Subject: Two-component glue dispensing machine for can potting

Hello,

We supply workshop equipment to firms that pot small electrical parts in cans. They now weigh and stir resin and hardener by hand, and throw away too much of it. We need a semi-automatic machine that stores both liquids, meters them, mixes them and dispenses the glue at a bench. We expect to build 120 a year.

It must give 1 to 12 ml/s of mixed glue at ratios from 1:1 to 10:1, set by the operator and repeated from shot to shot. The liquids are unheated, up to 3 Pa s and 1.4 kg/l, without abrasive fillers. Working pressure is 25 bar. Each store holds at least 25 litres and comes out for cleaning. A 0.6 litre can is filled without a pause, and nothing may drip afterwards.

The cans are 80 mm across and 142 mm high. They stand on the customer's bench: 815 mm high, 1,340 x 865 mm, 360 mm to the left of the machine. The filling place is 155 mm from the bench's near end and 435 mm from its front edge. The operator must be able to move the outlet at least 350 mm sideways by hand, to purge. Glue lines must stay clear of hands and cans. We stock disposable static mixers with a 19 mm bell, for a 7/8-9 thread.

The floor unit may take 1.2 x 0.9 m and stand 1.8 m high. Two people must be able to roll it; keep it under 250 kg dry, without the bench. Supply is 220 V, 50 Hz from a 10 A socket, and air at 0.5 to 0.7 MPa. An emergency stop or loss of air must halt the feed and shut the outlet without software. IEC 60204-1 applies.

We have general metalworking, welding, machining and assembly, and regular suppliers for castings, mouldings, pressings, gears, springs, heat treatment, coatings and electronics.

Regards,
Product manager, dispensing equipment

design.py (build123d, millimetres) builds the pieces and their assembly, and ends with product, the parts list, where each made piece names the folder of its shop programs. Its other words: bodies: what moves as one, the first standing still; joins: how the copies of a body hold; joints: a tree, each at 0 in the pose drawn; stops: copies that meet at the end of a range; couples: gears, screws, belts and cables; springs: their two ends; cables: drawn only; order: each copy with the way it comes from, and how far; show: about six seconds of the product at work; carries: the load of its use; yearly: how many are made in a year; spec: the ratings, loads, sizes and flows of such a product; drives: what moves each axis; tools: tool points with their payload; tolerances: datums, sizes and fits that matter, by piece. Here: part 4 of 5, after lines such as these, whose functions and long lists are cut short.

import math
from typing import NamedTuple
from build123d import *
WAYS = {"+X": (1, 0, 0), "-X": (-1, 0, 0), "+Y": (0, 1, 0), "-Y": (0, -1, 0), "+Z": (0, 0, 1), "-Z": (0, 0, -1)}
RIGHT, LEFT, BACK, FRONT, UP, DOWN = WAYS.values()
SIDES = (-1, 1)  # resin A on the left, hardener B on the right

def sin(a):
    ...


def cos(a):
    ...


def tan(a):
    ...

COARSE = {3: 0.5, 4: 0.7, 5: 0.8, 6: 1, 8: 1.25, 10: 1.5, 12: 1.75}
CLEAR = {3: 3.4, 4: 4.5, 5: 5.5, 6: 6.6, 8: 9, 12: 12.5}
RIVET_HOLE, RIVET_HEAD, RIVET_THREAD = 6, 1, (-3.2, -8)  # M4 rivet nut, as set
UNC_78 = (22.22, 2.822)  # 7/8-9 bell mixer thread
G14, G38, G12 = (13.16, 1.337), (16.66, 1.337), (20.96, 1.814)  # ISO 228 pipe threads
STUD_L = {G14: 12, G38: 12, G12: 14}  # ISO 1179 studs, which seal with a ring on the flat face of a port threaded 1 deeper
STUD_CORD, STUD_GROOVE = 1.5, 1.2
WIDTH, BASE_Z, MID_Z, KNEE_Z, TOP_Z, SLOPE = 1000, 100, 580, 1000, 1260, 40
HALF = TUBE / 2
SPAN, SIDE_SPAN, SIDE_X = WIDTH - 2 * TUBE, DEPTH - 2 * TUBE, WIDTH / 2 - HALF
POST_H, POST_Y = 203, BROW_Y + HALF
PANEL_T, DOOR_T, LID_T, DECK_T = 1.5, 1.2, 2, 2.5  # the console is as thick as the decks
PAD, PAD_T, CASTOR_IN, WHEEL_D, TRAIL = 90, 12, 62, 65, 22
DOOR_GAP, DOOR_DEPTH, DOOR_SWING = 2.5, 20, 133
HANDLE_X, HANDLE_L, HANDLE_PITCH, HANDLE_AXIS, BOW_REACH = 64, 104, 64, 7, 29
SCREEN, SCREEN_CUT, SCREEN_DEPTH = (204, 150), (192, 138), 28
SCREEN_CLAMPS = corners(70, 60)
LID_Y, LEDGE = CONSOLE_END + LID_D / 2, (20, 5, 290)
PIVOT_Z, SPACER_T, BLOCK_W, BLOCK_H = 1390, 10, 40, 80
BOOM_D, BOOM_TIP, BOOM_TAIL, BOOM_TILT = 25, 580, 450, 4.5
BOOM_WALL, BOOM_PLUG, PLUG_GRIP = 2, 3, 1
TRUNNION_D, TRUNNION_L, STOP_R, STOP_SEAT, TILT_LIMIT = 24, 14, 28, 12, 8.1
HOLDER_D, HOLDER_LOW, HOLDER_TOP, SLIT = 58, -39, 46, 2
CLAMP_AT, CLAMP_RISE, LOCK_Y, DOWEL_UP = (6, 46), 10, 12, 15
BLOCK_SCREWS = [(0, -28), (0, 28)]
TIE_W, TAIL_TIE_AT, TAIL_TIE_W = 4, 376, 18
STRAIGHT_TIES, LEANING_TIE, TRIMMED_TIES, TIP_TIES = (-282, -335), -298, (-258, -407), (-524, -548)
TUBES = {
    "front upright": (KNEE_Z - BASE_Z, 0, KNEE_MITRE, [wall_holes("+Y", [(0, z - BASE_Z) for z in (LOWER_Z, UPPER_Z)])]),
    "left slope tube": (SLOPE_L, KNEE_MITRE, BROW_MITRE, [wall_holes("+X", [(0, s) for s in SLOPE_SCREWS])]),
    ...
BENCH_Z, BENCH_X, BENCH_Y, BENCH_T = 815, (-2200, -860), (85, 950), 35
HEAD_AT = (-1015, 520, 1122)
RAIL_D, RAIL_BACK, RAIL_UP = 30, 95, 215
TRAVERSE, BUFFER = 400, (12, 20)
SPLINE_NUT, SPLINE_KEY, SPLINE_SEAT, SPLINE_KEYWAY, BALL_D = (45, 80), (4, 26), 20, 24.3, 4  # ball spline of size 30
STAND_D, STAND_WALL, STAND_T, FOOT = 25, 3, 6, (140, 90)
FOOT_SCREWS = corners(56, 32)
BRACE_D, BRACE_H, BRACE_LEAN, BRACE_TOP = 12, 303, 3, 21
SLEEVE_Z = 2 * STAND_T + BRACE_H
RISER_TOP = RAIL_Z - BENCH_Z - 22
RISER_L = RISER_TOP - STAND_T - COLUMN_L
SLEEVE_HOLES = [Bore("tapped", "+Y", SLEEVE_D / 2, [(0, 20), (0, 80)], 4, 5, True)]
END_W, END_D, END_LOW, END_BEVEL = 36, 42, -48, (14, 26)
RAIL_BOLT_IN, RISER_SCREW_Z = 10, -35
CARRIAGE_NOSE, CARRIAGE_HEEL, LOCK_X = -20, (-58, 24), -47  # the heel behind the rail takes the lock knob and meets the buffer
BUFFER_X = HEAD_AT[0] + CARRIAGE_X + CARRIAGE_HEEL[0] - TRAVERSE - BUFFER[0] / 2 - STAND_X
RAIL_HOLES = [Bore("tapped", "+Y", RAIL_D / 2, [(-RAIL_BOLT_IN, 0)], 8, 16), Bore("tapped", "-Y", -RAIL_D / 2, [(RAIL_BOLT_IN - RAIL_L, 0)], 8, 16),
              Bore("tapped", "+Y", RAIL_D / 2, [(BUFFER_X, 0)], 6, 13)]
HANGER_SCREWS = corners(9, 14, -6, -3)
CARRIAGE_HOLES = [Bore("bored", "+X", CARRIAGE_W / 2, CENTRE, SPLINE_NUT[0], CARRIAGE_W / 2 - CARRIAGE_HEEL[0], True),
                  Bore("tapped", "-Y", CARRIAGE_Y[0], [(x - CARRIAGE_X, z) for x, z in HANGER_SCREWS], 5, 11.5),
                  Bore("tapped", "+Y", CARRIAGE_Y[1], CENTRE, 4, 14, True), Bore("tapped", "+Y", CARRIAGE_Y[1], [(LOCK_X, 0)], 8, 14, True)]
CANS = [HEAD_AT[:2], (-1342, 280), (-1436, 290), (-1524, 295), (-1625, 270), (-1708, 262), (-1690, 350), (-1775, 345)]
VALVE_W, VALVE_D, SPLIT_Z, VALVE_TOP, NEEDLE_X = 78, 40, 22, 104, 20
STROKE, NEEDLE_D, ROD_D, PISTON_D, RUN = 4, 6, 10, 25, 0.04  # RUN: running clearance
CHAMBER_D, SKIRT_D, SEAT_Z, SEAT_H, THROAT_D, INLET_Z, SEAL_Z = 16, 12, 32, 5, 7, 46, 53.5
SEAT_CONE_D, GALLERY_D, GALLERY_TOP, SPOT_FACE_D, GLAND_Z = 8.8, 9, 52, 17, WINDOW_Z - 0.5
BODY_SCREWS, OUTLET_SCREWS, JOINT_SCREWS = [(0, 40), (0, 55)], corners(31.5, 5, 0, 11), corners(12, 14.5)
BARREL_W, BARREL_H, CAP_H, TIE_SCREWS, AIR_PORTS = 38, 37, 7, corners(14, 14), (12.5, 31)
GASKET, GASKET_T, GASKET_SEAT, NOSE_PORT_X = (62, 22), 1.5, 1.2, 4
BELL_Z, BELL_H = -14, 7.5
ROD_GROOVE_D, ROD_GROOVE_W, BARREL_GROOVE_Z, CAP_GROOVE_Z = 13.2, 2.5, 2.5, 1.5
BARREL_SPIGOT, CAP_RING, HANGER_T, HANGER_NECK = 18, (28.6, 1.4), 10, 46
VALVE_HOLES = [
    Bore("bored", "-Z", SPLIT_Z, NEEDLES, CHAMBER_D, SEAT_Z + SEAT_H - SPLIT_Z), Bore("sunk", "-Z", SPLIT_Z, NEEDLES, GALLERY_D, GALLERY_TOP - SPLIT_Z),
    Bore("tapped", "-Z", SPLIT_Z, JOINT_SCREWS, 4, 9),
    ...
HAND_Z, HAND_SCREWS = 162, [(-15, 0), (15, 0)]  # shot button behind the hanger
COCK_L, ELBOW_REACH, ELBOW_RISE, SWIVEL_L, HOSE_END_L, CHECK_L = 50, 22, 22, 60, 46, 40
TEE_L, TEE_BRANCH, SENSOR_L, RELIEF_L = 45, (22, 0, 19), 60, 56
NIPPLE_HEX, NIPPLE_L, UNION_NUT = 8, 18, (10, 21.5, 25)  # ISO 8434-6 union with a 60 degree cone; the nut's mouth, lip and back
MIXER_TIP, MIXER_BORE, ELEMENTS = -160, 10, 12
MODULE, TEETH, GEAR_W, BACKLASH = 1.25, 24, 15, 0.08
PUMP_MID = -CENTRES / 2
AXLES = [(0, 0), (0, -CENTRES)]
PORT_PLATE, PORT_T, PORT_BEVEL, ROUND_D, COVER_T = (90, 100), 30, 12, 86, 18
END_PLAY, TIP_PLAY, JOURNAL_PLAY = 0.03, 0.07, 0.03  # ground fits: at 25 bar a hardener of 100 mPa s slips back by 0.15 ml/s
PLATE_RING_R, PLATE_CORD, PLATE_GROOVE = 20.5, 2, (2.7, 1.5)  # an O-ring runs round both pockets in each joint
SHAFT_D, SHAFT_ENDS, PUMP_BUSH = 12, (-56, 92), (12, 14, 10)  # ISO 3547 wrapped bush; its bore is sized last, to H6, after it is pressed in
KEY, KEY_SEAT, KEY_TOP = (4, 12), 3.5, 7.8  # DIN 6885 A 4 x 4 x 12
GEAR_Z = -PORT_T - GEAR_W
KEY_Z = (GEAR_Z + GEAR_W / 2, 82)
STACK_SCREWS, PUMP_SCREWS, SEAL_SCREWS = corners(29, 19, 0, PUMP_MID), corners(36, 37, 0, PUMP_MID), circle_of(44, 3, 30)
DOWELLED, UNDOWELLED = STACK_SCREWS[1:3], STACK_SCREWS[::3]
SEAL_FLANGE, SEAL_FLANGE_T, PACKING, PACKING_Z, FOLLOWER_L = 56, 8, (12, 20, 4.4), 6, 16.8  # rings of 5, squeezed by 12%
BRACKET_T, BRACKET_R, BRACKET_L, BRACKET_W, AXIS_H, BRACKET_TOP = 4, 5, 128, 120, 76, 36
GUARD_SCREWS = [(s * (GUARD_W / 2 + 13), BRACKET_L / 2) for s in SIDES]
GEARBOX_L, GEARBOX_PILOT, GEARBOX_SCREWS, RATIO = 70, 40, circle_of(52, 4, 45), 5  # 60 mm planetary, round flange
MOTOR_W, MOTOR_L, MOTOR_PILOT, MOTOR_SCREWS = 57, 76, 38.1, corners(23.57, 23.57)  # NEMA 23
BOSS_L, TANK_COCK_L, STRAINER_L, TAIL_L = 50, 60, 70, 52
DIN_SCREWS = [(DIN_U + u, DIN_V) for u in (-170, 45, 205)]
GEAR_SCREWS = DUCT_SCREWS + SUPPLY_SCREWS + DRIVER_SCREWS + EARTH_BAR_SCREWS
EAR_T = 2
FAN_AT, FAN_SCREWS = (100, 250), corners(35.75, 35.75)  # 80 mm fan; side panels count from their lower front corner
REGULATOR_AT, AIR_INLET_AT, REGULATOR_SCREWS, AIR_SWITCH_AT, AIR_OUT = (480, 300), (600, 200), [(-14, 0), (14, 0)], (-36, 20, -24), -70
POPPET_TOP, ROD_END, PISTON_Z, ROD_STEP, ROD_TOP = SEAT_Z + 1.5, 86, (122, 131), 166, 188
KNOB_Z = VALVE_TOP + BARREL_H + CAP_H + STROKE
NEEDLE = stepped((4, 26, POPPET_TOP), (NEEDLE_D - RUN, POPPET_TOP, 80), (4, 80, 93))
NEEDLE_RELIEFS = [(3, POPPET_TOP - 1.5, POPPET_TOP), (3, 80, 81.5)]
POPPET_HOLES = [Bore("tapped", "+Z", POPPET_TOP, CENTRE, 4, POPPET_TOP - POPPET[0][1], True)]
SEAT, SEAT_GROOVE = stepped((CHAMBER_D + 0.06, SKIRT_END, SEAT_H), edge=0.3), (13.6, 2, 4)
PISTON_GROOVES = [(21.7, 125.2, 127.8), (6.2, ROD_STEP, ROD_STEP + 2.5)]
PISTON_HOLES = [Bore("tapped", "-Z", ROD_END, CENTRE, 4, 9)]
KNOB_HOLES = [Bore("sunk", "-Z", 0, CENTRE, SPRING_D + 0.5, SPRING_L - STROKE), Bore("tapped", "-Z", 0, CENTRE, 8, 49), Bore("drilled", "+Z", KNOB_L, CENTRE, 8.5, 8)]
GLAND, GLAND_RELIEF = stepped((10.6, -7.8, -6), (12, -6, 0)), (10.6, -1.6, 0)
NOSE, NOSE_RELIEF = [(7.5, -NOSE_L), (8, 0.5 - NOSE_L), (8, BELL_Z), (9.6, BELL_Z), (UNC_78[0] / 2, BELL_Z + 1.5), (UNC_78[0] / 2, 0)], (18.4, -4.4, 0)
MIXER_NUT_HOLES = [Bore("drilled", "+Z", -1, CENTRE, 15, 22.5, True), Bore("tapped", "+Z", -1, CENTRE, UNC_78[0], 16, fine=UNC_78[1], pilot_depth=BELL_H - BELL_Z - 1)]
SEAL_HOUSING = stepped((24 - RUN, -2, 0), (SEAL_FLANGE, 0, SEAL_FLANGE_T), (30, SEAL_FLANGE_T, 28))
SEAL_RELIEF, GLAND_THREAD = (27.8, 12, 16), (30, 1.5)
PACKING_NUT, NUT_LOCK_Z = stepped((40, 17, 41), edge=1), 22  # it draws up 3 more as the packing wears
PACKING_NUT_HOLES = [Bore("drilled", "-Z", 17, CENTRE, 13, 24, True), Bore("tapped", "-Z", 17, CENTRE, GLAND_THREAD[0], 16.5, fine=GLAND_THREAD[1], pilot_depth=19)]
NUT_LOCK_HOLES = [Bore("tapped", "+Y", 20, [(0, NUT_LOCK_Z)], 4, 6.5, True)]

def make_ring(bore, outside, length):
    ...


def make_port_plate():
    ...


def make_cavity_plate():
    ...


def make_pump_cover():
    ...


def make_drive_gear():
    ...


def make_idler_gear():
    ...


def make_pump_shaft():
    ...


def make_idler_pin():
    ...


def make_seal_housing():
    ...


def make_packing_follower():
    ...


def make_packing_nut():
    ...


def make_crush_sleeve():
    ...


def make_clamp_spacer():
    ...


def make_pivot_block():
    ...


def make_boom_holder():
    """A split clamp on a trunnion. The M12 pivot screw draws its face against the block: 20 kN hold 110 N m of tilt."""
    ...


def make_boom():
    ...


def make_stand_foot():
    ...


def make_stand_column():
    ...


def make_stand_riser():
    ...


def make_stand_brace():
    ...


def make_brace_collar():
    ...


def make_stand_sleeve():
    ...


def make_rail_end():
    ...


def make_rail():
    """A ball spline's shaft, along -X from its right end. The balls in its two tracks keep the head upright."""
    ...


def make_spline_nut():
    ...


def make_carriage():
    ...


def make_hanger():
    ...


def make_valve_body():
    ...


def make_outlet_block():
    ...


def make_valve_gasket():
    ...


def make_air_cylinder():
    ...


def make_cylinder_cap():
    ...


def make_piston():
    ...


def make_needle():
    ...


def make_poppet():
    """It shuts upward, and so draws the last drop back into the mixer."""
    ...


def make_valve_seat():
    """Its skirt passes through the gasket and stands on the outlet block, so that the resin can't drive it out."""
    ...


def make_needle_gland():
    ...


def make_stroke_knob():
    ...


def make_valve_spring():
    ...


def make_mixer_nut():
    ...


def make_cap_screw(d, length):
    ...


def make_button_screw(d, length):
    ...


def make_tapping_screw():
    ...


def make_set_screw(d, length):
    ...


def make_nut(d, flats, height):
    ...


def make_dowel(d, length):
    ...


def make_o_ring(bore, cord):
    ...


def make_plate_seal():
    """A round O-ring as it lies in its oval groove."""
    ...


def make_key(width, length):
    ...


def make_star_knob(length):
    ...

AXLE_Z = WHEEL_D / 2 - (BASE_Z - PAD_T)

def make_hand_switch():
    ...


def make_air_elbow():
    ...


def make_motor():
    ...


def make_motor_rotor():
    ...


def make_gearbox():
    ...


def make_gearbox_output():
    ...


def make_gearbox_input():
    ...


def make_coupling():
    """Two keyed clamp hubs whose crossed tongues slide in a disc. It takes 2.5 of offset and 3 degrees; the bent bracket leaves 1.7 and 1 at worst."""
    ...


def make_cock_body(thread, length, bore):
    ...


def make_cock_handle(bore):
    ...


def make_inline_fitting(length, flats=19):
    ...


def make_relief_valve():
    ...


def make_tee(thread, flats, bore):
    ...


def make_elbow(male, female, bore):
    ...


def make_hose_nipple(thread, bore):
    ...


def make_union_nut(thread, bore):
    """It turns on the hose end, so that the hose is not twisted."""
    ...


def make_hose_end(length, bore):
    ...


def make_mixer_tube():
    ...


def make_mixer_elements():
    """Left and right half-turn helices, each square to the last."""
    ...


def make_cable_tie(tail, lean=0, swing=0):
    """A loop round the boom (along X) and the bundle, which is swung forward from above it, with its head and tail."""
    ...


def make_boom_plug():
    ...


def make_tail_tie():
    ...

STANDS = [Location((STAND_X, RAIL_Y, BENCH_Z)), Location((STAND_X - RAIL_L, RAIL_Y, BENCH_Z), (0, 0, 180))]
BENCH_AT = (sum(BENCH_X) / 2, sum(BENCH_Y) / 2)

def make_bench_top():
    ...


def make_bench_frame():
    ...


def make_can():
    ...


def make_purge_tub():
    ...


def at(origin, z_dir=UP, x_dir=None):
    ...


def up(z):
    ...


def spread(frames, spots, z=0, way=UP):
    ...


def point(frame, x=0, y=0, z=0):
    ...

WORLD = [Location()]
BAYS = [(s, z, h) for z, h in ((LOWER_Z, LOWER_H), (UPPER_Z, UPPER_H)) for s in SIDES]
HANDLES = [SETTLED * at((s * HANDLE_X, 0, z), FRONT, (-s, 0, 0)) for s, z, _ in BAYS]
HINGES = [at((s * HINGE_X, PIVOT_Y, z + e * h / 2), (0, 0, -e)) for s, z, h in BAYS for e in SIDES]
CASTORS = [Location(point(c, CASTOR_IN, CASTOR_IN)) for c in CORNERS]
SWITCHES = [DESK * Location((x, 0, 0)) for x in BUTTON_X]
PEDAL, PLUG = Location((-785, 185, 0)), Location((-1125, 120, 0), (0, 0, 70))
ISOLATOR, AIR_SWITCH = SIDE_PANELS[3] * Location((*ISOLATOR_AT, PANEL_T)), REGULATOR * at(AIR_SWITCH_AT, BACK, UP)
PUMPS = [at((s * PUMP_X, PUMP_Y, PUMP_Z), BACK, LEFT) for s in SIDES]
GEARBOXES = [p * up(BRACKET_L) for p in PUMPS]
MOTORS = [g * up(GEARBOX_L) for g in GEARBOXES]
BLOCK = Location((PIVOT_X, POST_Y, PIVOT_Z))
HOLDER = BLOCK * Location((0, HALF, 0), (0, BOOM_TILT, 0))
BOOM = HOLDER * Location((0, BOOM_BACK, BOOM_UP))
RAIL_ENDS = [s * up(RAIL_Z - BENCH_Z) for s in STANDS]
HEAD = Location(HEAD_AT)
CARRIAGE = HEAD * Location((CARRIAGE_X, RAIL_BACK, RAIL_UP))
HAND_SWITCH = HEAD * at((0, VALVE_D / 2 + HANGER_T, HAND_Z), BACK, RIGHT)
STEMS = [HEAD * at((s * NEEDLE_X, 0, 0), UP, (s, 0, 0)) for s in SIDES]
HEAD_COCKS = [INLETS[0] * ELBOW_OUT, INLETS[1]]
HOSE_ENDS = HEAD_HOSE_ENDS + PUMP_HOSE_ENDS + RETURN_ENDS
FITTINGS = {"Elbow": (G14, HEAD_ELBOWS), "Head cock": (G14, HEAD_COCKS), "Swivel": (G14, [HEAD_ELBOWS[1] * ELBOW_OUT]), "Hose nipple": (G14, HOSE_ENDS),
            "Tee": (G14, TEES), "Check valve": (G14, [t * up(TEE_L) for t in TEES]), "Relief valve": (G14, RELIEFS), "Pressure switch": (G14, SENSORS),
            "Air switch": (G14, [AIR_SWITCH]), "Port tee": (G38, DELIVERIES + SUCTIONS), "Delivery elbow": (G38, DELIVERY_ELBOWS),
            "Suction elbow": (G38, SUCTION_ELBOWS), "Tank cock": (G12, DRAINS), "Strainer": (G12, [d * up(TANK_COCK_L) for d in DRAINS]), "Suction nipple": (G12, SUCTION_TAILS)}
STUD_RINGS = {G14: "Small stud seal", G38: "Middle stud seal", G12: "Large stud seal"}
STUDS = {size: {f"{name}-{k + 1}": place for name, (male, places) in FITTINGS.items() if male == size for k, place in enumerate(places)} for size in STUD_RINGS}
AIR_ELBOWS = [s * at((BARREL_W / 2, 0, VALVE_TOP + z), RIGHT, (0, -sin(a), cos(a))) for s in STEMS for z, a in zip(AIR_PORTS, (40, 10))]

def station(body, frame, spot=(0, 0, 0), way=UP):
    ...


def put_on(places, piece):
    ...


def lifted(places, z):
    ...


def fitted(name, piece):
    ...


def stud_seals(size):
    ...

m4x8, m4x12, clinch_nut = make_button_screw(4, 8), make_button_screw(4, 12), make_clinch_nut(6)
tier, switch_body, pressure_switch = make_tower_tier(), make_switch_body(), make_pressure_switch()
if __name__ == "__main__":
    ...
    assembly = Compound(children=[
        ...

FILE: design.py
        *put_on([p * at((x, PANEL_T - AXIS_H, z), BACK) for p in PUMPS for x, z in GUARD_SCREWS], make_button_screw(6, 10)),  # Guard screw
        *put_on(PUMPS, make_port_plate()),  # Port plate
        *put_on(lifted(PUMPS, GEAR_Z), make_cavity_plate()),  # Cavity plate
        *put_on(lifted(PUMPS, GEAR_Z), make_pump_cover()),  # Pump cover
        *put_on([p * up(z) for p in PUMPS for z in (1 - PORT_T, -15, GEAR_Z - 11)], make_ring(*PUMP_BUSH)),  # Pump bush
        *put_on(spread(PUMPS, AXLES[1:], KEY_Z[0] - PUMP_BUSH[2] / 2), make_ring(*PUMP_BUSH)),  # Idler bush
        *put_on([p * Location((0, PUMP_MID, z)) for p in PUMPS for z in (PLATE_GROOVE[1] / 2 - PORT_T, GEAR_Z - PLATE_GROOVE[1] / 2)], make_plate_seal()),  # Plate seal
        *put_on(spread(PUMPS, DOWELLED, GEAR_Z - 5), make_ring(CLEAR[6], 10, 25)),  # Dowel sleeve
        *put_on(spread(PUMPS, STACK_SCREWS, GEAR_Z - COVER_T, DOWN), make_cap_screw(6, 45)),  # Stack screw
        *put_on(spread(PUMPS, PUMP_SCREWS, -PORT_T, DOWN), make_cap_screw(6, 40)),  # Pump screw
        *put_on(spread(PUMPS, PUMP_SCREWS, BRACKET_T), clinch_nut),  # Bracket nut
        *put_on(PUMPS, make_pump_shaft()),  # Pump shaft
        *put_on([p * Location((KEY_SEAT, 0, z)) for p in PUMPS for z in KEY_Z], make_key(*KEY)),  # Key
        *put_on(lifted(PUMPS, GEAR_Z + END_PLAY / 2), make_drive_gear()),  # Drive gear
        *put_on([p * Location((*AXLES[1], GEAR_Z + END_PLAY / 2), (0, 0, 180 / TEETH)) for p in PUMPS], make_idler_gear()),  # Idler gear
        *put_on(spread(PUMPS, AXLES[1:]), make_idler_pin()),  # Idler pin
        *put_on(lifted(PUMPS, -2.8), make_o_ring(20, 2)),  # Housing seal
        *put_on(PUMPS, make_seal_housing()),  # Seal housing
        *put_on(spread(PUMPS, SEAL_SCREWS, SEAL_FLANGE_T), make_cap_screw(5, 16)),  # Housing screw
        *put_on([p * up(PACKING_Z + k * PACKING[2]) for p in PUMPS for k in range(3)], make_ring(*PACKING)),  # Packing ring
        *put_on(lifted(PUMPS, PACKING_Z + 3 * PACKING[2]), make_packing_follower()),  # Packing follower
        *put_on(PUMPS, make_packing_nut()),  # Packing nut
        *put_on([p * at((0, GLAND_THREAD[0] / 2 + 5, NUT_LOCK_Z), BACK) for p in PUMPS], make_set_screw(4, 5)),  # Gland lock screw
        *put_on(lifted(PUMPS, SHAFT_ENDS[1] + 3), make_coupling()),  # Coupling
        *put_on(GEARBOXES, make_gearbox()),  # Gearbox
        *put_on(GEARBOXES, make_gearbox_output()),  # Gearbox output
        *put_on(GEARBOXES, make_gearbox_input()),  # Gearbox input
        *put_on(spread(GEARBOXES, GEARBOX_SCREWS, -BRACKET_T, DOWN), make_cap_screw(5, 12)),  # Gearbox screw
        *put_on(MOTORS, make_motor()),  # Motor
        *put_on(MOTORS, make_motor_rotor()),  # Motor rotor
        *put_on(spread(MOTORS, MOTOR_SCREWS, 5), make_cap_screw(4, 12)),  # Motor screw

        Location((-SPAN / 2, POST_Y, PIVOT_Z)) * make_clamp_spacer(),  # Clamp spacer-1
        at((-SPAN / 2 + SPACER_T, POST_Y, PIVOT_Z + DOWEL_UP), LEFT) * make_dowel(6, 16),  # Spacer dowel-1
        at((-WIDTH / 2, POST_Y, PIVOT_Z), RIGHT) * make_crush_sleeve(),  # Crush sleeve-1
        at((-WIDTH / 2, POST_Y, PIVOT_Z), LEFT) * make_ring(8.4, 16, 1.6),  # Post washer-1
        at((-WIDTH / 2 - 1.6, POST_Y, PIVOT_Z), LEFT) * make_cap_screw(8, 50),  # Post bolt-1
        BLOCK * make_pivot_block(),  # Pivot block-1
        *put_on([BLOCK * at((BLOCK_W / 2 - 8, y, z), RIGHT) for y, z in BLOCK_SCREWS], make_cap_screw(6, 40)),  # Block screw
        BLOCK * at((0, HALF - STOP_SEAT, -STOP_R), BACK) * make_dowel(10, 20),  # Tilt stop pin-1
        BLOCK * at((0, 14.5 - HALF, 0), FRONT) * make_ring(13, 24, 2.5),  # Pivot washer-1
        BLOCK * at((0, 12 - HALF, 0), FRONT) * make_cap_screw(12, 40),  # Pivot screw-1
        BLOCK * at(((TRUNNION_D - RUN) / 2 + 12, LOCK_Y, 0), RIGHT) * make_cap_screw(8, 12),  # Tilt lock screw-1
        HOLDER * make_boom_holder(),  # Boom holder-1
        HOLDER * Location((*CLAMP_AT, HOLDER_TOP)) * make_ring(8.4, 14, CLAMP_RISE),  # Clamp sleeve-1
        HOLDER * Location((*CLAMP_AT, HOLDER_TOP + CLAMP_RISE)) * make_cap_screw(8, 40),  # Boom clamp screw-1
        BOOM * at((BOOM_PLUG - BOOM_TIP, 0, 0), RIGHT) * make_boom(),  # Boom-1
        *put_on([BOOM * at((s * (reach - BOOM_PLUG), 0, 0), (s, 0, 0)) for s, reach in zip(SIDES, (BOOM_TIP, BOOM_TAIL))], make_boom_plug()),  # Boom plug
        BOOM * Location((STRAIGHT_TIES[0], 0, 0)) * make_cable_tie(78, -6),  # Cable tie-1
        BOOM * Location((STRAIGHT_TIES[1], 0, 0)) * make_cable_tie(42, -10),  # Cropped tie-1
        BOOM * Location((LEANING_TIE, 0, 0), (2, 0, 0)) * make_cable_tie(70, 30),  # Leaning tie-1
        BOOM * Location((TIP_TIES[0], 0, 0)) * make_cable_tie(88, -32, 90),  # Bend tie-1
        BOOM * Location((TIP_TIES[1], 0, 0)) * make_cable_tie(68, -78, 150),  # Tip tie-1
        *put_on(spread([BOOM], [(x, 0) for x in TRIMMED_TIES]), make_cable_tie(20, 35)),  # Short tie
        BOOM * Location((TAIL_TIE_AT, 0, 0)) * make_tail_tie(),  # Tail tie-1

        Location(BENCH_AT) * make_bench_frame(),  # Bench frame-1
        Location((*BENCH_AT, BENCH_Z)) * make_bench_top(),  # Bench top-1
        *put_on(spread(WORLD, CANS, BENCH_Z), make_can()),  # Can
        Location((HEAD_AT[0] - TRAVERSE, HEAD_AT[1], BENCH_Z)) * make_purge_tub(),  # Purge tub-1
        *put_on(STANDS, make_stand_foot()),  # Stand foot
        *put_on(spread(STANDS, FOOT_SCREWS, STAND_T), make_tapping_screw()),  # Foot screw
        *put_on(lifted(STANDS, STAND_T), make_stand_column()),  # Stand column
        *put_on([s * Location((0, 0, STAND_T), (0, 0, a)) * Location((0, BRACE_TOP + BRACE_H * tan(BRACE_LEAN), 0), (BRACE_LEAN, 0, 0))
                 for s in STANDS for a in (90, 270)], make_stand_brace()),  # Stand brace
        *put_on(lifted(STANDS, STAND_T + BRACE_H), make_brace_collar()),  # Brace collar
        *put_on(lifted(STANDS, SLEEVE_Z), make_stand_sleeve()),  # Stand sleeve
        *put_on([s * at((0, STAND_D / 2 + 5, SLEEVE_Z + z), BACK) for s in STANDS for _, z in SLEEVE_HOLES[0].spots], make_set_screw(4, 5)),  # Sleeve screw
        *put_on(lifted(STANDS, RISER_TOP - RISER_L), make_stand_riser()),  # Stand riser
        *put_on(RAIL_ENDS, make_rail_end()),  # Rail end
        *put_on([e * at((0, STAND_D / 2 + 8, RISER_SCREW_Z), BACK) for e in RAIL_ENDS], make_set_screw(6, 8)),  # Riser screw
        *put_on([e * at((-RAIL_BOLT_IN, END_D / 2, 0), BACK) for e in RAIL_ENDS], make_cap_screw(8, 20)),  # Rail bolt
        RAIL_ENDS[0] * make_rail(),  # Rail-1
        CARRIAGE * make_carriage(),  # Carriage-1
        CARRIAGE * make_spline_nut(),  # Spline ball bushing-1
        CARRIAGE * at((0, SPLINE_SEAT, 0), RIGHT, BACK) * make_key(*SPLINE_KEY),  # Spline key-1
        CARRIAGE * at((0, SPLINE_SEAT + SPLINE_KEY[0] + 10, 0), BACK) * make_set_screw(4, 10),  # Key screw-1
        RAIL_ENDS[0] * at((BUFFER_X, (RAIL_D - RUN) / 2, 0), BACK) * make_ring(6.2, *BUFFER),  # Rail buffer-1
        RAIL_ENDS[0] * at((BUFFER_X, (RAIL_D - RUN) / 2 + BUFFER[1], 0), BACK) * make_cap_screw(6, 30),  # Buffer screw-1
        CARRIAGE * at((LOCK_X, (RAIL_D - RUN) / 2 + 25, 0), BACK) * make_star_knob(25),  # Traverse knob-1
        HEAD * Location((0, VALVE_D / 2, 0)) * make_hanger(),  # Hanger-1
        *put_on([HEAD * at((x, VALVE_D / 2, RAIL_UP + z), FRONT) for x, z in HANGER_SCREWS], make_button_screw(5, 20)),  # Hanger screw
        HAND_SWITCH * make_hand_switch(),  # Hand switch-1
        HAND_SWITCH * up(10) * make_dowel(12, 13),  # Hand button-1
        *put_on(spread([HAND_SWITCH], HAND_SCREWS, EAR_T), make_button_screw(3, 8)),  # Switch screw

        HEAD * make_valve_body(),  # Valve body-1
        HEAD * make_outlet_block(),  # Outlet block-1
        HEAD * up(SPLIT_Z - GASKET_SEAT) * make_valve_gasket(),  # Valve gasket-1
        *put_on(spread([HEAD], JOINT_SCREWS, 4.5, DOWN), make_cap_screw(4, 25)),  # Joint screw
        *put_on([HEAD * at((x, 4.5 - VALVE_D / 2, z), FRONT) for x, z in BODY_SCREWS], make_cap_screw(4, 45)),  # Body screw
        *put_on([HEAD * at((x, 3.5 - VALVE_D / 2, z), FRONT) for x, z in OUTLET_SCREWS], make_cap_screw(3, 45)),  # Outlet screw
        *put_on(lifted(STEMS, SEAT_Z), make_valve_seat()),  # Valve seat
        *put_on(lifted(STEMS, SEAT_Z + sum(SEAT_GROOVE[1:]) / 2), make_o_ring(13, 1.5)),  # Seat seal
        *put_on([s * up(SEAL_Z + z) for s in STEMS for z in (1.1, 3.1)], make_o_ring(5.6, 1.8)),  # Needle seal
        *put_on(lifted(STEMS, GLAND_Z), make_needle_gland()),  # Needle gland
        *put_on(STEMS, make_needle()),  # Needle
        *put_on(STEMS, make_poppet()),  # Poppet
        *put_on(lifted(STEMS, ROD_END - 3.2), make_nut(4, 7, 3.2)),  # Needle nut
        *put_on(STEMS, make_piston()),  # Piston
        *put_on(lifted(STEMS, sum(PISTON_Z) / 2), make_o_ring(21.4, 2)),  # Piston seal
        *put_on(lifted(STEMS, VALVE_TOP), make_air_cylinder()),  # Air cylinder
        *put_on(lifted(STEMS, VALVE_TOP + BARREL_H), make_cylinder_cap()),  # Cylinder cap
        *put_on([s * up(VALVE_TOP + z + ROD_GROOVE_W / 2) for s in STEMS for z in (BARREL_GROOVE_Z, BARREL_H + CAP_GROOVE_Z)], make_o_ring(9.6, 2)),  # Rod seal
        *put_on(lifted(STEMS, VALVE_TOP + BARREL_H - CAP_RING[1] / 2), make_o_ring(25, 1.6)),  # Cap seal
        *put_on(spread(STEMS, TIE_SCREWS, VALVE_TOP + BARREL_H + CAP_H - 4), make_cap_screw(4, 50)),  # Cylinder screw
        *put_on(lifted(STEMS, KNOB_Z), make_stroke_knob()),  # Stroke knob
        *put_on(lifted(STEMS, KNOB_Z - STROKE), make_valve_spring()),  # Valve spring
        *put_on(lifted(STEMS, ROD_TOP + 10), make_set_screw(8, 10)),  # Jam screw
        *put_on(AIR_ELBOWS, make_air_elbow()),  # Air elbow
        HEAD * make_mixer_tube(),  # Mixer tube-1
        HEAD * up(MIXER_TIP + 12) * make_mixer_elements(),  # Mixer elements-1
        HEAD * make_mixer_nut(),  # Mixer nut-1
        *fitted("Head cock", make_cock_body(G14, COCK_L, 7)),  # Head cock
        *put_on(lifted(HEAD_COCKS, COCK_L / 2), make_cock_handle(7)),  # Head cock handle
        *fitted("Elbow", make_elbow(G14, G14, 7)),  # Elbow
        *fitted("Swivel", make_inline_fitting(SWIVEL_L)),  # Swivel
        *fitted("Hose nipple", make_hose_nipple(G14, 7)),  # Hose nipple
        *put_on(HOSE_ENDS, make_union_nut(G14, 7)),  # Hose nut
        *put_on(HOSE_ENDS, make_hose_end(HOSE_END_L, 7)),  # Hose end
        *fitted("Port tee", make_tee(G38, 24, 11)),  # Port tee
        *fitted("Relief valve", make_relief_valve()),  # Relief valve
        *fitted("Delivery elbow", make_elbow(G38, G14, 7)),  # Delivery elbow
        *fitted("Tee", make_tee(G14, 22, 7)),  # Tee
        *fitted("Pressure switch", pressure_switch),  # Pressure switch
        *fitted("Check valve", make_inline_fitting(CHECK_L)),  # Check valve
        *fitted("Suction elbow", make_elbow(G38, G12, 11)),  # Suction elbow
        *stud_seals(G14),  # Small stud seal
        *stud_seals(G38),  # Middle stud seal
        *stud_seals(G12),  # Large stud seal
    ])


# ================================================================ the product
def thread(size, start, end, male=False):
    d, pitch = size if isinstance(size, tuple) else (size, COARSE[size])
    start, end = ((0, 0, p) if isinstance(p, (int, float)) else tuple(p) for p in (start, end))
    return {"male": male, "d": d, "pitch": pitch, "from": start, "to": end}


def taps(table):
    return [thread((b.d, b.pitch), m, m - Vector(WAYS[b.face]) * b.depth) for b in table if b.kind == "tapped" for m in b.mouths]


def tapped_at(d, spots, start, end):
    return [thread(d, (x, y, start), (x, y, end)) for x, y in spots]


def port_thread(size, mouth, way):
    return thread(size, mouth, Vector(mouth) - Vector(way) * (STUD_L[size] + 1))


def fitting_threads(size, length=0):
    return [thread(size, 0, -STUD_L[size], True)] + ([port_thread(size, (0, 0, length), UP)] if length else [])


def elbow_threads(male, female):
    return fitting_threads(male) + [port_thread(female, (ELBOW_RISE, 0, ELBOW_REACH), RIGHT)]


def ground_seats(face_z, table):
    """A pump plate's bores, placed from its joint face and its two dowels."""
    seats = [(spot, tuple(mouth - Vector(WAYS[b.face]) * b.depth / 2), b.d) for b in table for spot, mouth in zip(b.spots, b.mouths)]
    return {"datums": [(STACK_SCREWS[0][0], PUMP_MID, face_z), *(middle for spot, middle, _ in seats if spot in DOWELLED)],
            "features": [{"at": middle, "d": d, "size": "H6", "position": 0.01} for _, middle, d in seats]}


def made(material, finish, *names, **more):
    return {name: {"folder": name.lower().replace(" ", "_"), "material": material, "finish": finish, **more} for name in names}


def bought(what, finish, *names, **more):
    return {name: {"bought": what, "finish": finish, **more} for name in names}


def copies(name, count=1, lot=0):
    """The names of one lot of so many copies."""
    return [f"{name}-{lot * count + k + 1}" for k in range(count)]


def one_each(lot, *names):
    return [f"{name}-{lot + 1}" for name in names]


def put(names, way=None, travel=60, **more):
    return {"put": [names] if isinstance(names, str) else names, **({"from": tuple(way), "travel": travel} if way else {}), **more}


def in_turn(names, way, travel=60):
    return [put(name, way, travel) for name in names]


def group(name, *steps):
    return {"group": name, "steps": list(steps)}


def seal_of(fitting):
    size = FITTINGS[fitting.rpartition("-")[0]][0]
    return f"{STUD_RINGS[size]}-{list(STUDS[size]).index(fitting) + 1}"


def out_of(place):
    return point(place, z=1) - place.position


def screw_in(*fittings, travel=30):
    """Each fitting after its ring; a cock comes with its handle, and a nipple is followed by its hose."""
    steps = []
    for fitting in fittings:
        name, _, n = fitting.rpartition("-")
        way = out_of(FITTINGS[name][1][int(n) - 1])
        steps += [put(seal_of(fitting), way, travel), put([fitting, f"{name} handle-{n}"] if name.endswith("cock") else fitting, way, travel)]
        if name in UNIONS:
            steps.append(put([f"{part}-{n}" for part in UNIONS[name]], way, travel))
    return steps


def joint(name, kind, on, frame, axis=UP, **more):
    _, origin, way = station(on, frame, way=axis)
    return {"name": name, "type": kind, "on": on, "moves": name, "at": origin, "axis": way, **more}


def joined(how, first, *others):
    return [[first, other, how] for other in others]


PAINT, BRIGHT, BLACK, STEEL, ZINC = "#c9cbc3 paint", "aluminium", "#262628 paint", "stainless steel", "zinc steel"
MOTOR, REDUCER = "stepper motor NEMA 23 with encoder, 2 N m, 4 A, 48 V", "planetary gearbox 60 mm, 5:1"
SIGNAL_TOWER, HMI = "LED tower light 50 mm with buzzer, 24 V 5 W", "touchscreen 7 inch, 24 V 8 W"
START, SELECTOR, STOP = "push button switch 22 mm, 24 V", "selector switch 22 mm, 24 V", "emergency stop switch 22 mm, latching, 24 V"
FOOT_SWITCH, CASTOR, HANDLE, MIXER = "foot switch 24 V", "heavy-duty braked swivel castor 65 mm, nylon wheel, M12 stem, 200 kg", "folding handle 104 mm", "static mixer, bell inlet, 10 mm, 12 elements"
SHOT_SWITCH = "push button switch, surface mounting, 24 V"
BIG_COCK, SMALL_COCK, BENCH = "ball valve G1/2, stainless", "ball valve G1/4, stainless, 64 bar", "workbench"
SPLINE = "ball spline 30 x 1100 (linear ball bearing on its shaft), cross holes tapped, 130 N m"
MAIN_SWITCH = "rotary isolator switch 2-pole, lockable, 220 V 20 A"
HOSE_END, SUCTION_END = (f"crimped hose end with swivel nut {size}, stainless" for size in ("G1/4", "G1/2"))
UNIONS = {"Hose nipple": ("Hose end", "Hose nut"), "Suction nipple": ("Suction tail", "Suction nut")}
PIECES = {
    **made("mild steel S235", PAINT, *(name.capitalize() for name in TUBES), "Castor pad", "Plate strap", "Lid ledge", "Pump bracket", "Pump stool"),
    **made("steel DC01", PAINT, "Post cap", "Floor", "Shelf", "Left lower panel", "Right lower panel", "Left upper panel", "Right upper panel",
           "Bulkhead", "Rear panel", "Console", "Top lid", "Lower door", "Upper door"),
    **made("steel DC01", "#e0b020 paint", "Coupling guard"),
    **made("galvanised steel DX51D", ZINC, "Backplate"),
    **made("FR4", "green plastic", "Interface board"),
    **made("stainless steel 304", STEEL, "Tank shell", "Tank bottom", "Tank boss", "Tank rim", "Tank leg", "Tank lid", "Probe boss", "Filler neck",
           "Crush sleeve", "Clamp spacer", "Boom", "Stand foot", "Stand column", "Stand brace", "Brace collar", "Stand riser"),
    **made("stainless steel 420", STEEL, "Port plate", "Cavity plate", "Pump cover", "Pump shaft", "Drive gear", "Idler gear", "Idler pin"),
    **made("alloy steel 42CrMo4", "blackened steel", "Hinge pin"),
    **made("stainless steel 303", STEEL, "Packing follower"),
    **made("stainless steel 303", STEEL, "Seal housing", threads=[thread(GLAND_THREAD, SEAL_RELIEF[2], SEAL_HOUSING[-1][1], True)]),
    **made("brass C360", "nickel", "Packing nut", threads=taps(PACKING_NUT_HOLES + NUT_LOCK_HOLES)),
    **made("stainless steel 303", STEEL, "Needle", threads=[thread(4, NEEDLE_RELIEFS[0][1], NEEDLE[0][1], True), thread(4, NEEDLE_RELIEFS[1][2], NEEDLE[-1][1], True)]),
    **made("stainless steel 303", STEEL, "Poppet", threads=taps(POPPET_HOLES)),
    **made("stainless steel 303", STEEL, "Piston", threads=taps(PISTON_HOLES) + [thread(8, PISTON_GROOVES[1][2], ROD_TOP, True)]),
    **made("brass C360", "nickel", "Needle gland", threads=[thread((12, 1), GLAND_RELIEF[1], -6, True)]),
    **made("mild steel S235", "#8a8a62 paint", "Stand sleeve"),
    **made("HDPE", "white plastic", "Drip tray"),
    **made("spring steel", ZINC, "Valve spring"),
    **made("acetal (POM)", "white plastic", "Valve seat"),
    **made("rubber EPDM", "black rubber", "Valve gasket"),
    **made("silicone", "white rubber", "Lid gasket"),
    **made("aluminium 6061-T6", BRIGHT, "Pivot block", "Boom holder", "Air cylinder", "Cylinder cap"),
    **made("aluminium 6061-T6", BRIGHT, "Valve body", threads=taps(VALVE_HOLES)),
    **made("aluminium 6061-T6", BRIGHT, "Outlet block", threads=[thread(UNC_78, NOSE_RELIEF[1], BELL_Z, True)]),
    **made("aluminium 6061-T6", BRIGHT, "Mixer nut", threads=taps(MIXER_NUT_HOLES)),
    **made("aluminium 6061-T6", BRIGHT, "Stroke knob", threads=taps(KNOB_HOLES)),
    **made("aluminium 6061-T6", BLACK, "Rail end", "Hanger"),
    **made("aluminium 6061-T6", BLACK, "Carriage", threads=taps(CARRIAGE_HOLES)),

    **bought("ISO7380 M3x8", ZINC, "Board screw", "Switch screw"),
    **bought("ISO7380 M4x8", ZINC, "Handle screw", "Screen screw", "Side screw", "Switchgear screw"),
    **bought("ISO7380 M4x12", ZINC, "Rear screw", "Console screw", "Catch screw", "Earth screw", "Isolator screw"),
    **bought("ISO7380 M4x12", "blackened steel", "Top screw"),
    **bought("ISO7380 M5x10", ZINC, "Backplate screw"),
    **bought("ISO7380 M5x20", "blackened steel", "Hanger screw"),
    **bought("ISO7380 M6x10", ZINC, "Guard screw"),
    **bought("TAPPING 4.8x38", ZINC, "Foot screw"),
    **bought("ISO4762 M3x30", ZINC, "Solenoid screw"),
    **bought("ISO4762 M3x45", "blackened steel", "Outlet screw"),
    **bought("ISO4762 M4x12", ZINC, "Motor screw"),
    **bought("ISO4762 M4x25", STEEL, "Joint screw"),
    **bought("ISO4762 M4x45", "blackened steel", "Body screw"),
    **bought("ISO4762 M4x50", STEEL, "Cylinder screw"),
    **bought("ISO4762 M5x12", ZINC, "Gearbox screw"),
    **bought("ISO4762 M5x16", STEEL, "Housing screw"),
    **bought("ISO4762 M6x12", STEEL, "Leg screw", "Bracket screw"),
    **bought("ISO4762 M6x30", STEEL, "Buffer screw"),
    **bought("ISO4762 M6x40", STEEL, "Block screw", "Pump screw"),
    **bought("ISO4762 M6x45", STEEL, "Stack screw"),
    **bought("ISO4762 M8x12", STEEL, "Tilt lock screw"),
    **bought("ISO4762 M8x20", "blackened steel", "Rail bolt"),
    **bought("ISO4762 M8x40", STEEL, "Boom clamp screw"),
    **bought("ISO4762 M8x50", STEEL, "Post bolt"),
    **bought("ISO4762 M12x40", "blackened steel", "Pivot screw"),
    **bought("ISO4026 M4x5", STEEL, "Sleeve screw"),
    **bought("ISO4026 M4x10", "blackened steel", "Key screw"),
    **bought("ISO4026 M6x8", "blackened steel", "Riser screw"),
    **bought("ISO4026 M8x10", STEEL, "Jam screw"),
    **bought("ISO4032 M3", ZINC, "Solenoid nut"),
    **bought("ISO4032 M4", STEEL, "Top nut", "Needle nut", "Earth nut", "Isolator nut"),
    **bought("ISO7089 M8", STEEL, "Post washer"),
    **bought("ISO7089 M12", "blackened steel", "Pivot washer"),
    **bought("ISO2338 6x16", STEEL, "Spacer dowel"),
    **bought("ISO2338 10x20", "steel", "Tilt stop pin"),
    **bought("CLINCH M6", ZINC, "Hinge nut", "Shelf nut", "Floor nut", "Bracket nut"),
    **bought("CLINCH M4", ZINC, "Switchgear nut"),
    **bought("flat-head rivet nut M4", ZINC, "Rivet nut", grams=1.3, set=True, threads=[thread(4, *RIVET_THREAD)]),
    **bought("STUD M4x10", ZINC, "Earth stud"),
    **bought("STANDOFF M3x10", ZINC, "Standoff"),
    **bought("ORING 5.6x1.8", "black rubber", "Needle seal", material="rubber EPDM"),
    **bought("ORING 13x1.5", "black rubber", "Seat seal", material="rubber EPDM"),
    **bought("ORING 20x2", "black rubber", "Housing seal", material="rubber EPDM"),
    **bought("O-ring 58 x 2", "black rubber", "Plate seal", material="rubber EPDM", grams=0.7),
    **{name: {"bought": f"ORING {round(size[0])}x{STUD_CORD}", "finish": "black rubber", "material": "rubber EPDM"} for size, name in STUD_RINGS.items()},
    **bought("ORING 9.6x2", "black rubber", "Rod seal", material="rubber NBR"),
    **bought("ORING 21.4x2", "black rubber", "Piston seal", material="rubber NBR"),
    **bought("ORING 25x1.6", "black rubber", "Cap seal", material="rubber NBR"),
    **bought("set screw M4x5, brass tip", STEEL, "Gland lock screw", grams=0.4, threads=[thread(4, 0, -5, True)]),
    **bought("parallel key DIN 6885 A 4x4x12", STEEL, "Key", grams=1.4),
    **bought("dowel sleeve 10 x 25", STEEL, "Dowel sleeve", grams=9),
    **bought("PTFE-lined plain bush 12x14x10, with machining allowance", "bronze", "Pump bush", "Idler bush", grams=3),
    **bought(SPLINE, "chrome", "Rail", material="hardened shaft steel", grams=6000, threads=taps(RAIL_HOLES)),
    **bought(SPLINE, "steel", "Spline ball bushing", grams=480),
    **bought("parallel key DIN 6885 A 4x4x26", "steel", "Spline key", grams=3),
    **bought("nylon spacer 6.2 x 12 x 20", "black plastic", "Rail buffer", material="PA6", grams=2),
    **bought("steel spacer 8.4 x 14 x 10", STEEL, "Clamp sleeve", grams=8),
    **bought("rubber end plug for tube 25 x 2", "#4a4a4a rubber", "Boom plug", material="rubber", grams=7),
    **bought("PTFE packing ring 12x20x5", "white plastic", "Packing ring", material="PTFE", grams=2),

    **bought("star knob screw M8x16", "black plastic", "Lid knob", grams=22, threads=[thread(8, 0, -16, True)]),
    **bought("star knob screw M8x25, brass tip", "black plastic", "Traverse knob", grams=26, threads=[thread(8, 0, -25, True)]),
    **bought("ring nut M22x1", ZINC, "Switch nut", grams=6, threads=[thread((22, 1), 0, 4)]),
    **bought("lock nut M16x1.5", ZINC, "Bulkhead nut", grams=8, threads=[thread((16, 1.5), 0, 5)]),
    **bought("GLAND M16", "black plastic", "Cable gland"),
    **bought("grommet 76 x 2.5", "grey rubber", "Top grommet", material="rubber", grams=8),
    **bought("grommet 76 x 2.5", "black rubber", "Shelf grommet", material="rubber", grams=8),
    **bought("sealing grommet 32 for three cables, IP65", "black rubber", "Cable entry", material="rubber EPDM", grams=7),
    **bought("self-adhesive foam edge channel", "black rubber", "Bulkhead seal", material="foam", grams=50),
    **bought("grommet 20 x 2.5", "black rubber", "Wire grommet", "Tower grommet", material="rubber", grams=2),
    **bought("snap-in nylon bush 5x7", "white plastic", "Hinge bush", material="PA6", grams=0.3),
    **bought("magnetic door catch 40 N", "white plastic", "Door catch", grams=22),
    **bought(CASTOR, ZINC, "Castor stem", grams=100, threads=[thread(12, 0, 15, True)]),
    **bought(CASTOR, ZINC, "Castor fork", grams=280),
    **bought(CASTOR, "#303030 plastic", "Castor wheel", grams=160),
    **bought(HANDLE, "chrome", "Handle base", grams=90, threads=tapped_at(4, [(0, s * HANDLE_PITCH / 2) for s in SIDES], 0, 9)),
    **bought(HANDLE, "chrome", "Handle bow", grams=70),
    **bought(HMI, "#3c3f42 plastic", "Touchscreen", grams=520, threads=tapped_at(4, SCREEN_CLAMPS, -SCREEN_DEPTH, 9 - SCREEN_DEPTH)),
    **bought(HMI, "#74808f plastic", "Touch glass", grams=80),
    **bought("touchscreen panel clamp", ZINC, "Screen clamp", grams=12),
    **bought(START, "chrome", "Start switch", grams=40, threads=[thread((22, 1), 0, -22, True)]),
    **bought(START, "#1c7a58 plastic", "Start cap", grams=4),
    **bought(SELECTOR, "chrome", "Selector switch", grams=40, threads=[thread((22, 1), 0, -22, True)]),
    **bought(SELECTOR, "black plastic", "Selector knob", grams=6),
    **bought(STOP, "chrome", "Stop switch", grams=45, threads=[thread((22, 1), 0, -22, True)]),
    **bought(STOP, "#cf3540 plastic", "Stop mushroom", grams=14),
    **bought("emergency stop legend ring 60 mm", "#d6c02c plastic", "Stop collar", grams=3),
    **bought(SIGNAL_TOWER, "#c4c2b6 plastic", "Tower base", grams=220),
    **bought(SIGNAL_TOWER, "#2f9463 plastic", "Green lamp", grams=45),
    **bought(SIGNAL_TOWER, "#f0a020 plastic", "Amber lamp", grams=45),
    **bought(SIGNAL_TOWER, "#b8424a plastic", "Red lamp", grams=45),
    **bought(SIGNAL_TOWER, "#c4c2b6 plastic", "Tower cap", grams=10),
    **bought(FOOT_SWITCH, "black plastic", "Pedal base", grams=130),
    **bought(FOOT_SWITCH, "#3a3a3a paint", "Pedal treadle", grams=80),
    **bought(FOOT_SWITCH, "steel", "Pedal spring", material="spring steel", grams=1),
    **bought(SHOT_SWITCH, "black plastic", "Hand switch", grams=14),
    **bought(SHOT_SWITCH, "#1c7a58 plastic", "Hand button", grams=2),
    **bought("mains plug with earth, 220 V 10 A", "black plastic", "Mains plug", grams=50),
    **bought("DIN rail 35 x 7.5", ZINC, "DIN rail", grams=150),
    **bought("terminal block L, N, earth, 220 V 20 A, DIN clip", "grey plastic", "Mains terminal", grams=60),
    **bought(MAIN_SWITCH, "#d6c02c plastic", "Isolator", grams=170),
    **bought(MAIN_SWITCH, "#cf3540 plastic", "Isolator knob", grams=20),
    **bought("residual-current circuit breaker (fuse) 220 V 6 A 30 mA, DIN clip", "white plastic", "Breaker", grams=210),
    **bought("contactor 9 A, coil 24 V 3 W, DIN clip", "#44484c plastic", "Contactor", grams=350),
    **bought("power supply 220 V to 24 V 60 W, DIN clip", "#3a5a8c plastic", "Logic supply", grams=330),
    **bought("PLC, 14 inputs, 10 transistor outputs, 24 V 8 W, DIN clip", "#55585c plastic", "PLC", grams=550),
    **bought("power supply 220 V to 48 V 350 W", BRIGHT, "Motor supply", grams=800),
    **bought("stepper driver 48 V 5.6 A, closed loop, with alarm output", "black plastic", "Stepper driver", grams=280),
    **bought("slotted wire duct 40 x 46", "grey plastic", "Wire duct", grams=300),
    **bought("serrated lock washer DIN 6798 A 4.3", ZINC, "Earth washer", grams=0.2),
    **bought("crimp ring lug M4", "nickel", "Earth lug", material="copper", grams=1),
    **bought("earth bar", "brass", "Earth bar", grams=60),
    **bought("fan 80 mm with guard, 24 V 2 W", "black plastic", "Fan", grams=90, threads=tapped_at(4, FAN_SCREWS, 0, 10)),
    **bought("5/2 solenoid air valve, spring return, 24 V 3 W", BRIGHT, "Solenoid valve", grams=220),
    **bought("air filter-regulator with gauge, 10 bar", "#55585c paint", "Air regulator", grams=380,
             threads=tapped_at(4, REGULATOR_SCREWS, 0, -9) + [port_thread(G14, AIR_SWITCH_AT, BACK)]),
    **bought("air pressure switch G1/4, opens under 4.5 bar, 24 V 2 A", STEEL, "Air switch", grams=90, threads=fitting_threads(G14)),
    **bought("bulkhead air plug for 8 mm tube", "nickel", "Air inlet", grams=45, threads=[thread((16, 1.5), 0, -22, True)]),
    **bought("push-in swivel elbow M5 for 6 mm tube", "#dcdcd8 plastic", "Air elbow", grams=5, threads=[thread(5, 0, -4, True)]),
    **bought(MOTOR, "black paint", "Motor", grams=860),
    **bought(MOTOR, "steel", "Motor rotor", grams=350),
    **bought(REDUCER, BRIGHT, "Gearbox", grams=600, threads=tapped_at(5, GEARBOX_SCREWS, 0, 10) + tapped_at(4, MOTOR_SCREWS, GEARBOX_L, GEARBOX_L - 10)),
    **bought(REDUCER, "steel", "Gearbox output", grams=280),
    **bought(REDUCER, "steel", "Gearbox input", grams=70),
    **bought("Oldham coupling 40 x 50 with keyed clamp hubs, 12 and 14, 25 N m", BRIGHT, "Coupling", grams=150),
    **bought("tank level sensor, two points, 24 V 0.5 W", STEEL, "Level probe", grams=260, threads=[thread((16, 1.5), 0, -16, True)]),
    **bought("rubber filler bung with desiccant breather", "#2a4f9a rubber", "Breather cap", material="rubber EPDM", grams=110),
    **bought(BIG_COCK, STEEL, "Tank cock", grams=190, threads=fitting_threads(G12, TANK_COCK_L)),
    **bought(BIG_COCK, "#b5484c paint", "Tank cock handle", grams=45),
    **bought(SMALL_COCK, STEEL, "Head cock", grams=90, threads=fitting_threads(G14, COCK_L)),
    **bought(SMALL_COCK, "#b5484c paint", "Head cock handle", grams=20),
    **bought("Y-strainer G1/2, stainless", STEEL, "Strainer", grams=240, threads=fitting_threads(G12, STRAINER_L)),
    **bought(SUCTION_END, STEEL, "Suction tail", grams=55),
    **bought(SUCTION_END, STEEL, "Suction nut", grams=35, threads=[thread(G12, *UNION_NUT[:2])]),
    **bought(HOSE_END, STEEL, "Hose end", grams=30),
    **bought(HOSE_END, STEEL, "Hose nut", grams=22, threads=[thread(G14, *UNION_NUT[:2])]),
    **bought("cone nipple G1/2, stainless", STEEL, "Suction nipple", grams=70, threads=fitting_threads(G12) + [thread(G12, NIPPLE_HEX, NIPPLE_L, True)]),
    **bought("cone nipple G1/4, stainless", STEEL, "Hose nipple", grams=33, threads=fitting_threads(G14) + [thread(G14, NIPPLE_HEX, NIPPLE_L, True)]),
    **bought("elbow G3/8 to G1/2, stainless", STEEL, "Suction elbow", grams=160, threads=elbow_threads(G38, G12)),
    **bought("elbow G3/8 to G1/4, stainless", STEEL, "Delivery elbow", grams=130, threads=elbow_threads(G38, G14)),
    **bought("elbow G1/4, stainless", STEEL, "Elbow", grams=90, threads=elbow_threads(G14, G14)),
    **bought("swivel adapter G1/4, stainless", STEEL, "Swivel", grams=85, threads=fitting_threads(G14, SWIVEL_L)),
    **bought("check valve G1/4, stainless", STEEL, "Check valve", grams=70, threads=fitting_threads(G14, CHECK_L)),
    **bought("in-line relief valve G1/4, stainless, opens at 32 bar", STEEL, "Relief valve", grams=130, threads=fitting_threads(G14, RELIEF_L)),
    **bought("run tee G3/8 with G1/4 branch, stainless", STEEL, "Port tee", grams=130, threads=fitting_threads(G38, TEE_L) + [port_thread(G14, TEE_BRANCH, RIGHT)]),
    **bought("run tee G1/4, stainless", STEEL, "Tee", grams=110, threads=fitting_threads(G14, TEE_L) + [port_thread(G14, TEE_BRANCH, RIGHT)]),
    **bought("pressure switch G1/4, flush diaphragm, opens at 28 bar, 24 V 2 A", STEEL, "Pressure switch", grams=90, threads=fitting_threads(G14)),
    **bought(MIXER, "#38383a plastic", "Mixer tube", material="PP", grams=11),
    **bought(MIXER, "white plastic", "Mixer elements", material="PP", grams=2),
    **bought("cable tie 4 x 250", "black plastic", "Cable tie", "Cropped tie", "Leaning tie", "Bend tie", "Tip tie", material="PA6", grams=1.5),
    **bought("cable tie 4 x 200", "black plastic", "Short tie", material="PA6", grams=1.2),
    **bought("cable tie 4 x 500", "black plastic", "Tail tie", material="PA6", grams=3),
    **bought("cable tie saddle with tie", "black plastic", "Tie anchor", material="PA6", grams=3),
    **bought(BENCH, "#6a3222 paint", "Bench frame", material="plywood"),
    **bought(BENCH, "#8f918a paint", "Bench top", material="plywood"),
    **bought("can to be potted", "#222224 plastic", "Can", material="ABS", prop=True),
    **bought("tub for purge shots", "#d8d8cc plastic", "Purge tub", material="PP", prop=True),
}

DOOR_NAMES = copies("Lower door", 2) + copies("Upper door", 2)
TOWER_PARTS = one_each(0, "Tower base", "Green lamp", "Amber lamp", "Red lamp", "Tower cap")
DIN_UNITS = one_each(0, "Mains terminal", "Breaker", "Contactor", "Logic supply", "PLC")
TIES = copies("Short tie", 2) + one_each(0, "Cable tie", "Cropped tie", "Leaning tie", "Bend tie", "Tip tie", "Tail tie")
PLATE_INSERTS = copies("Standoff", 4) + copies("Switchgear nut", len(GEAR_SCREWS + DIN_SCREWS))
EARTH_STACK = ("Earth washer", "Earth lug", "Earth nut")
HEAD_FITTINGS = ["Swivel-1", *copies("Elbow", 2), *copies("Head cock", 2), *copies("Hose nipple", 2)]
OUTWARD, INWARD = ((0, -s * cos(SLOPE), s * sin(SLOPE)) for s in (1, -1))
TILT_RANGE = [-TILT_LIMIT - BOOM_TILT, TILT_LIMIT - BOOM_TILT]
BOOM_RANGE = [TRIMMED_TIES[0] + (TIE_W + BLOCK_W) / 2, TAIL_TIE_AT - (TAIL_TIE_W + BLOCK_W) / 2]

BODIES = {
    "frame": [],
    "boom holder": one_each(0, "Boom holder", "Clamp sleeve", "Boom clamp screw", "Pivot screw", "Pivot washer"),
    "boom": ["Boom-1", *copies("Boom plug", 2), *TIES],
    "head": [*one_each(0, "Carriage", "Spline ball bushing", "Spline key", "Key screw", "Traverse knob", "Hanger", "Valve body", "Outlet block", "Valve gasket"),
             *one_each(0, "Mixer tube", "Mixer elements", "Mixer nut", "Hand switch"), *HEAD_FITTINGS, *map(seal_of, HEAD_FITTINGS),
             *(c for name in ("Switch screw", "Body screw", "Valve seat", "Seat seal", "Needle gland", "Air cylinder", "Cylinder cap", "Cap seal", "Valve spring", "Hose nut", "Hose end") for c in copies(name, 2)),
             *(c for name in ("Hanger screw", "Joint screw", "Outlet screw", "Needle seal", "Rod seal", "Air elbow") for c in copies(name, 4)), *copies("Cylinder screw", 8)],
    "top lid": ["Top lid-1"], "start": ["Start cap-1"], "selector": ["Selector knob-1"], "isolator": ["Isolator knob-1"],
    "stop": ["Stop mushroom-1"], "pedal": ["Pedal treadle-1"], "hand button": ["Hand button-1"]}
# The boom is set once, when the machine is put up, and stays clamped: the hairpins hold hose for the whole traverse.
# Free length from the last tie, and span at the far stop: resin 730 and 615, hardener 790 and 670, the tightest air tube 665 and 580.
# The head rolls on its ball spline with about 10 N; the tilt lock screw only steadies the boom while the pivot screw is tightened.
JOINTS = [
    joint("boom tilt", "hinge", "frame", HOLDER, BACK, moves="boom holder", range=TILT_RANGE, holds_by=["Pivot block-1", "Boom holder-1"]),
    joint("boom slide", "slide", "boom holder", BOOM, LEFT, moves="boom", range=BOOM_RANGE, holds_by=["Boom holder-1", "Boom-1"]),
    joint("traverse", "slide", "frame", CARRIAGE, LEFT, moves="head", range=[0, TRAVERSE], holds_by=["Traverse knob-1", "Rail-1"]),
    joint("top lid", "slide", "frame", Location((0, LID_Y, TOP_Z)), range=[0, 60], loose=True),
    joint("start", "slide", "frame", SWITCHES[0], DOWN, range=[0, 3], holds_by=["Start switch-1", "Start cap-1"]),  # its own spring returns it
    joint("selector", "hinge", "frame", SWITCHES[1], DOWN, range=[0, 90], holds_by=["Selector switch-1", "Selector knob-1"]),
    joint("isolator", "hinge", "frame", ISOLATOR, range=[0, 90], holds_by=["Isolator-1", "Isolator knob-1"]),
    joint("stop", "slide", "frame", SWITCHES[2], DOWN, range=[0, 3], holds_by=["Stop switch-1", "Stop mushroom-1"]),
    joint("hand button", "slide", "head", HAND_SWITCH, DOWN, range=[0, 2], holds_by=["Hand switch-1", "Hand button-1"]),  # its own spring returns it
    joint("pedal", "hinge", "frame", PEDAL * Location((0, -12, 17)), RIGHT, range=[0, 6])]
STOPS = [*({"joint": "boom tilt", "at": a, "between": ["Boom holder-1", "Tilt stop pin-1"]} for a in TILT_RANGE),
         *({"joint": "boom slide", "at": a, "between": [tie, "Boom holder-1"]} for a, tie in zip(BOOM_RANGE, ("Short tie-1", "Tail tie-1"))),
         *({"joint": "traverse", "at": a, "between": ["Carriage-1", end]} for a, end in ((0, "Rail end-1"), (TRAVERSE, "Rail buffer-1")))]
COUPLES = []
RIVETED = [*3 * ["Rear upright-2"], *3 * ["Rear upright-1"], *2 * copies("Rear rail", 3),
           *(f"{hand} {run} tube-1" for run in ("slope", "top") for hand in ("Left", "Left", "Right", "Right")),
           *4 * ["Lower mullion-1"], *4 * ["Upper mullion-1"], *2 * copies("Front upright", 2)]
RIVET_NUTS = copies("Rivet nut", len(RIVETED))
# The frame is MIG welded and its sheets are stitched in; tanks and stands are TIG welded.
# Screws of the pump sets, boom clamp and valve, and the poppets, hinge pins, key screw and castor stems, go in with thread locker.
JOINS = [*joined("weld", "Post-1", "Left top tube-1", "Post cap-1"),
         *joined("weld", "Lower mullion-1", "Door rail-1", "Middle rail-1"), *joined("weld", "Upper mullion-1", "Door rail-2", "Middle rail-1"),
         *joined("weld", "Bulkhead-1", "Shelf-1", "Left upper panel-1", "Right upper panel-1"), ["Bulkhead seal-1", "Bulkhead-1", "glue"],
         *joined("press", "Shelf-1", *copies("Shelf nut", 8), *copies("Earth stud", 2, 2)),
         ["Earth stud-7", "Console-1", "press"], ["Earth stud-8", "Rear panel-1", "press"],
         *joined("press", "Backplate-1", *PLATE_INSERTS), *joined("snap", "DIN rail-1", *DIN_UNITS),
         *([nut, tube, "stake"] for nut, tube in zip(RIVET_NUTS, RIVETED)), *([tie, "Boom-1", "tie"] for tie in TIES),
         ["Spacer dowel-1", "Clamp spacer-1", "press"], ["Tilt stop pin-1", "Pivot block-1", "press"],
         *joined("press", "Boom-1", *copies("Boom plug", 2)), *joined("press", "Valve body-1", *copies("Valve seat", 2)),
         *([can, "Bench top-1", "rests"] for can in copies("Can", len(CANS)) + ["Purge tub-1"])]

for k, (s, _, _) in enumerate(BAYS):
    leaf, bow, fork, wheel = (f"{name} {k + 1}" for name in ("door", "handle", "castor", "wheel"))
    BODIES |= {leaf: [DOOR_NAMES[k], *one_each(k, "Handle base", "Earth stud", *EARTH_STACK), *(c for name in ("Hinge nut", "Hinge pin", "Handle screw") for c in copies(name, 2, k))],
               bow: one_each(k, "Handle bow"), fork: one_each(k, "Castor fork"), wheel: one_each(k, "Castor wheel")}
    JOINTS += [joint(leaf, "hinge", "frame", HINGES[2 * k], (0, 0, s), range=[0, DOOR_SWING]),
               joint(bow, "hinge", leaf, HANDLES[k] * up(HANDLE_AXIS), BACK, range=[0, 90]),
               joint(fork, "hinge", "frame", CASTORS[k] * up(-10)), joint(wheel, "hinge", fork, CASTORS[k] * Location((0, TRAIL, AXLE_Z)), RIGHT)]  # the castor's pedal locks both
    STOPS.append({"joint": leaf, "at": 0, "between": [DOOR_NAMES[k], f"Door catch-{k + 1}"]})  # the magnet also holds it there
    JOINS += joined("press", DOOR_NAMES[k], *copies("Hinge nut", 2, k), f"Earth stud-{k + 1}")
    JOINS += [[bush, rail, "snap"] for bush, rail in zip(copies("Hinge bush", 2, k), ("Door rail-1", "Middle rail-1", "Door rail-2")[k // 2:])]
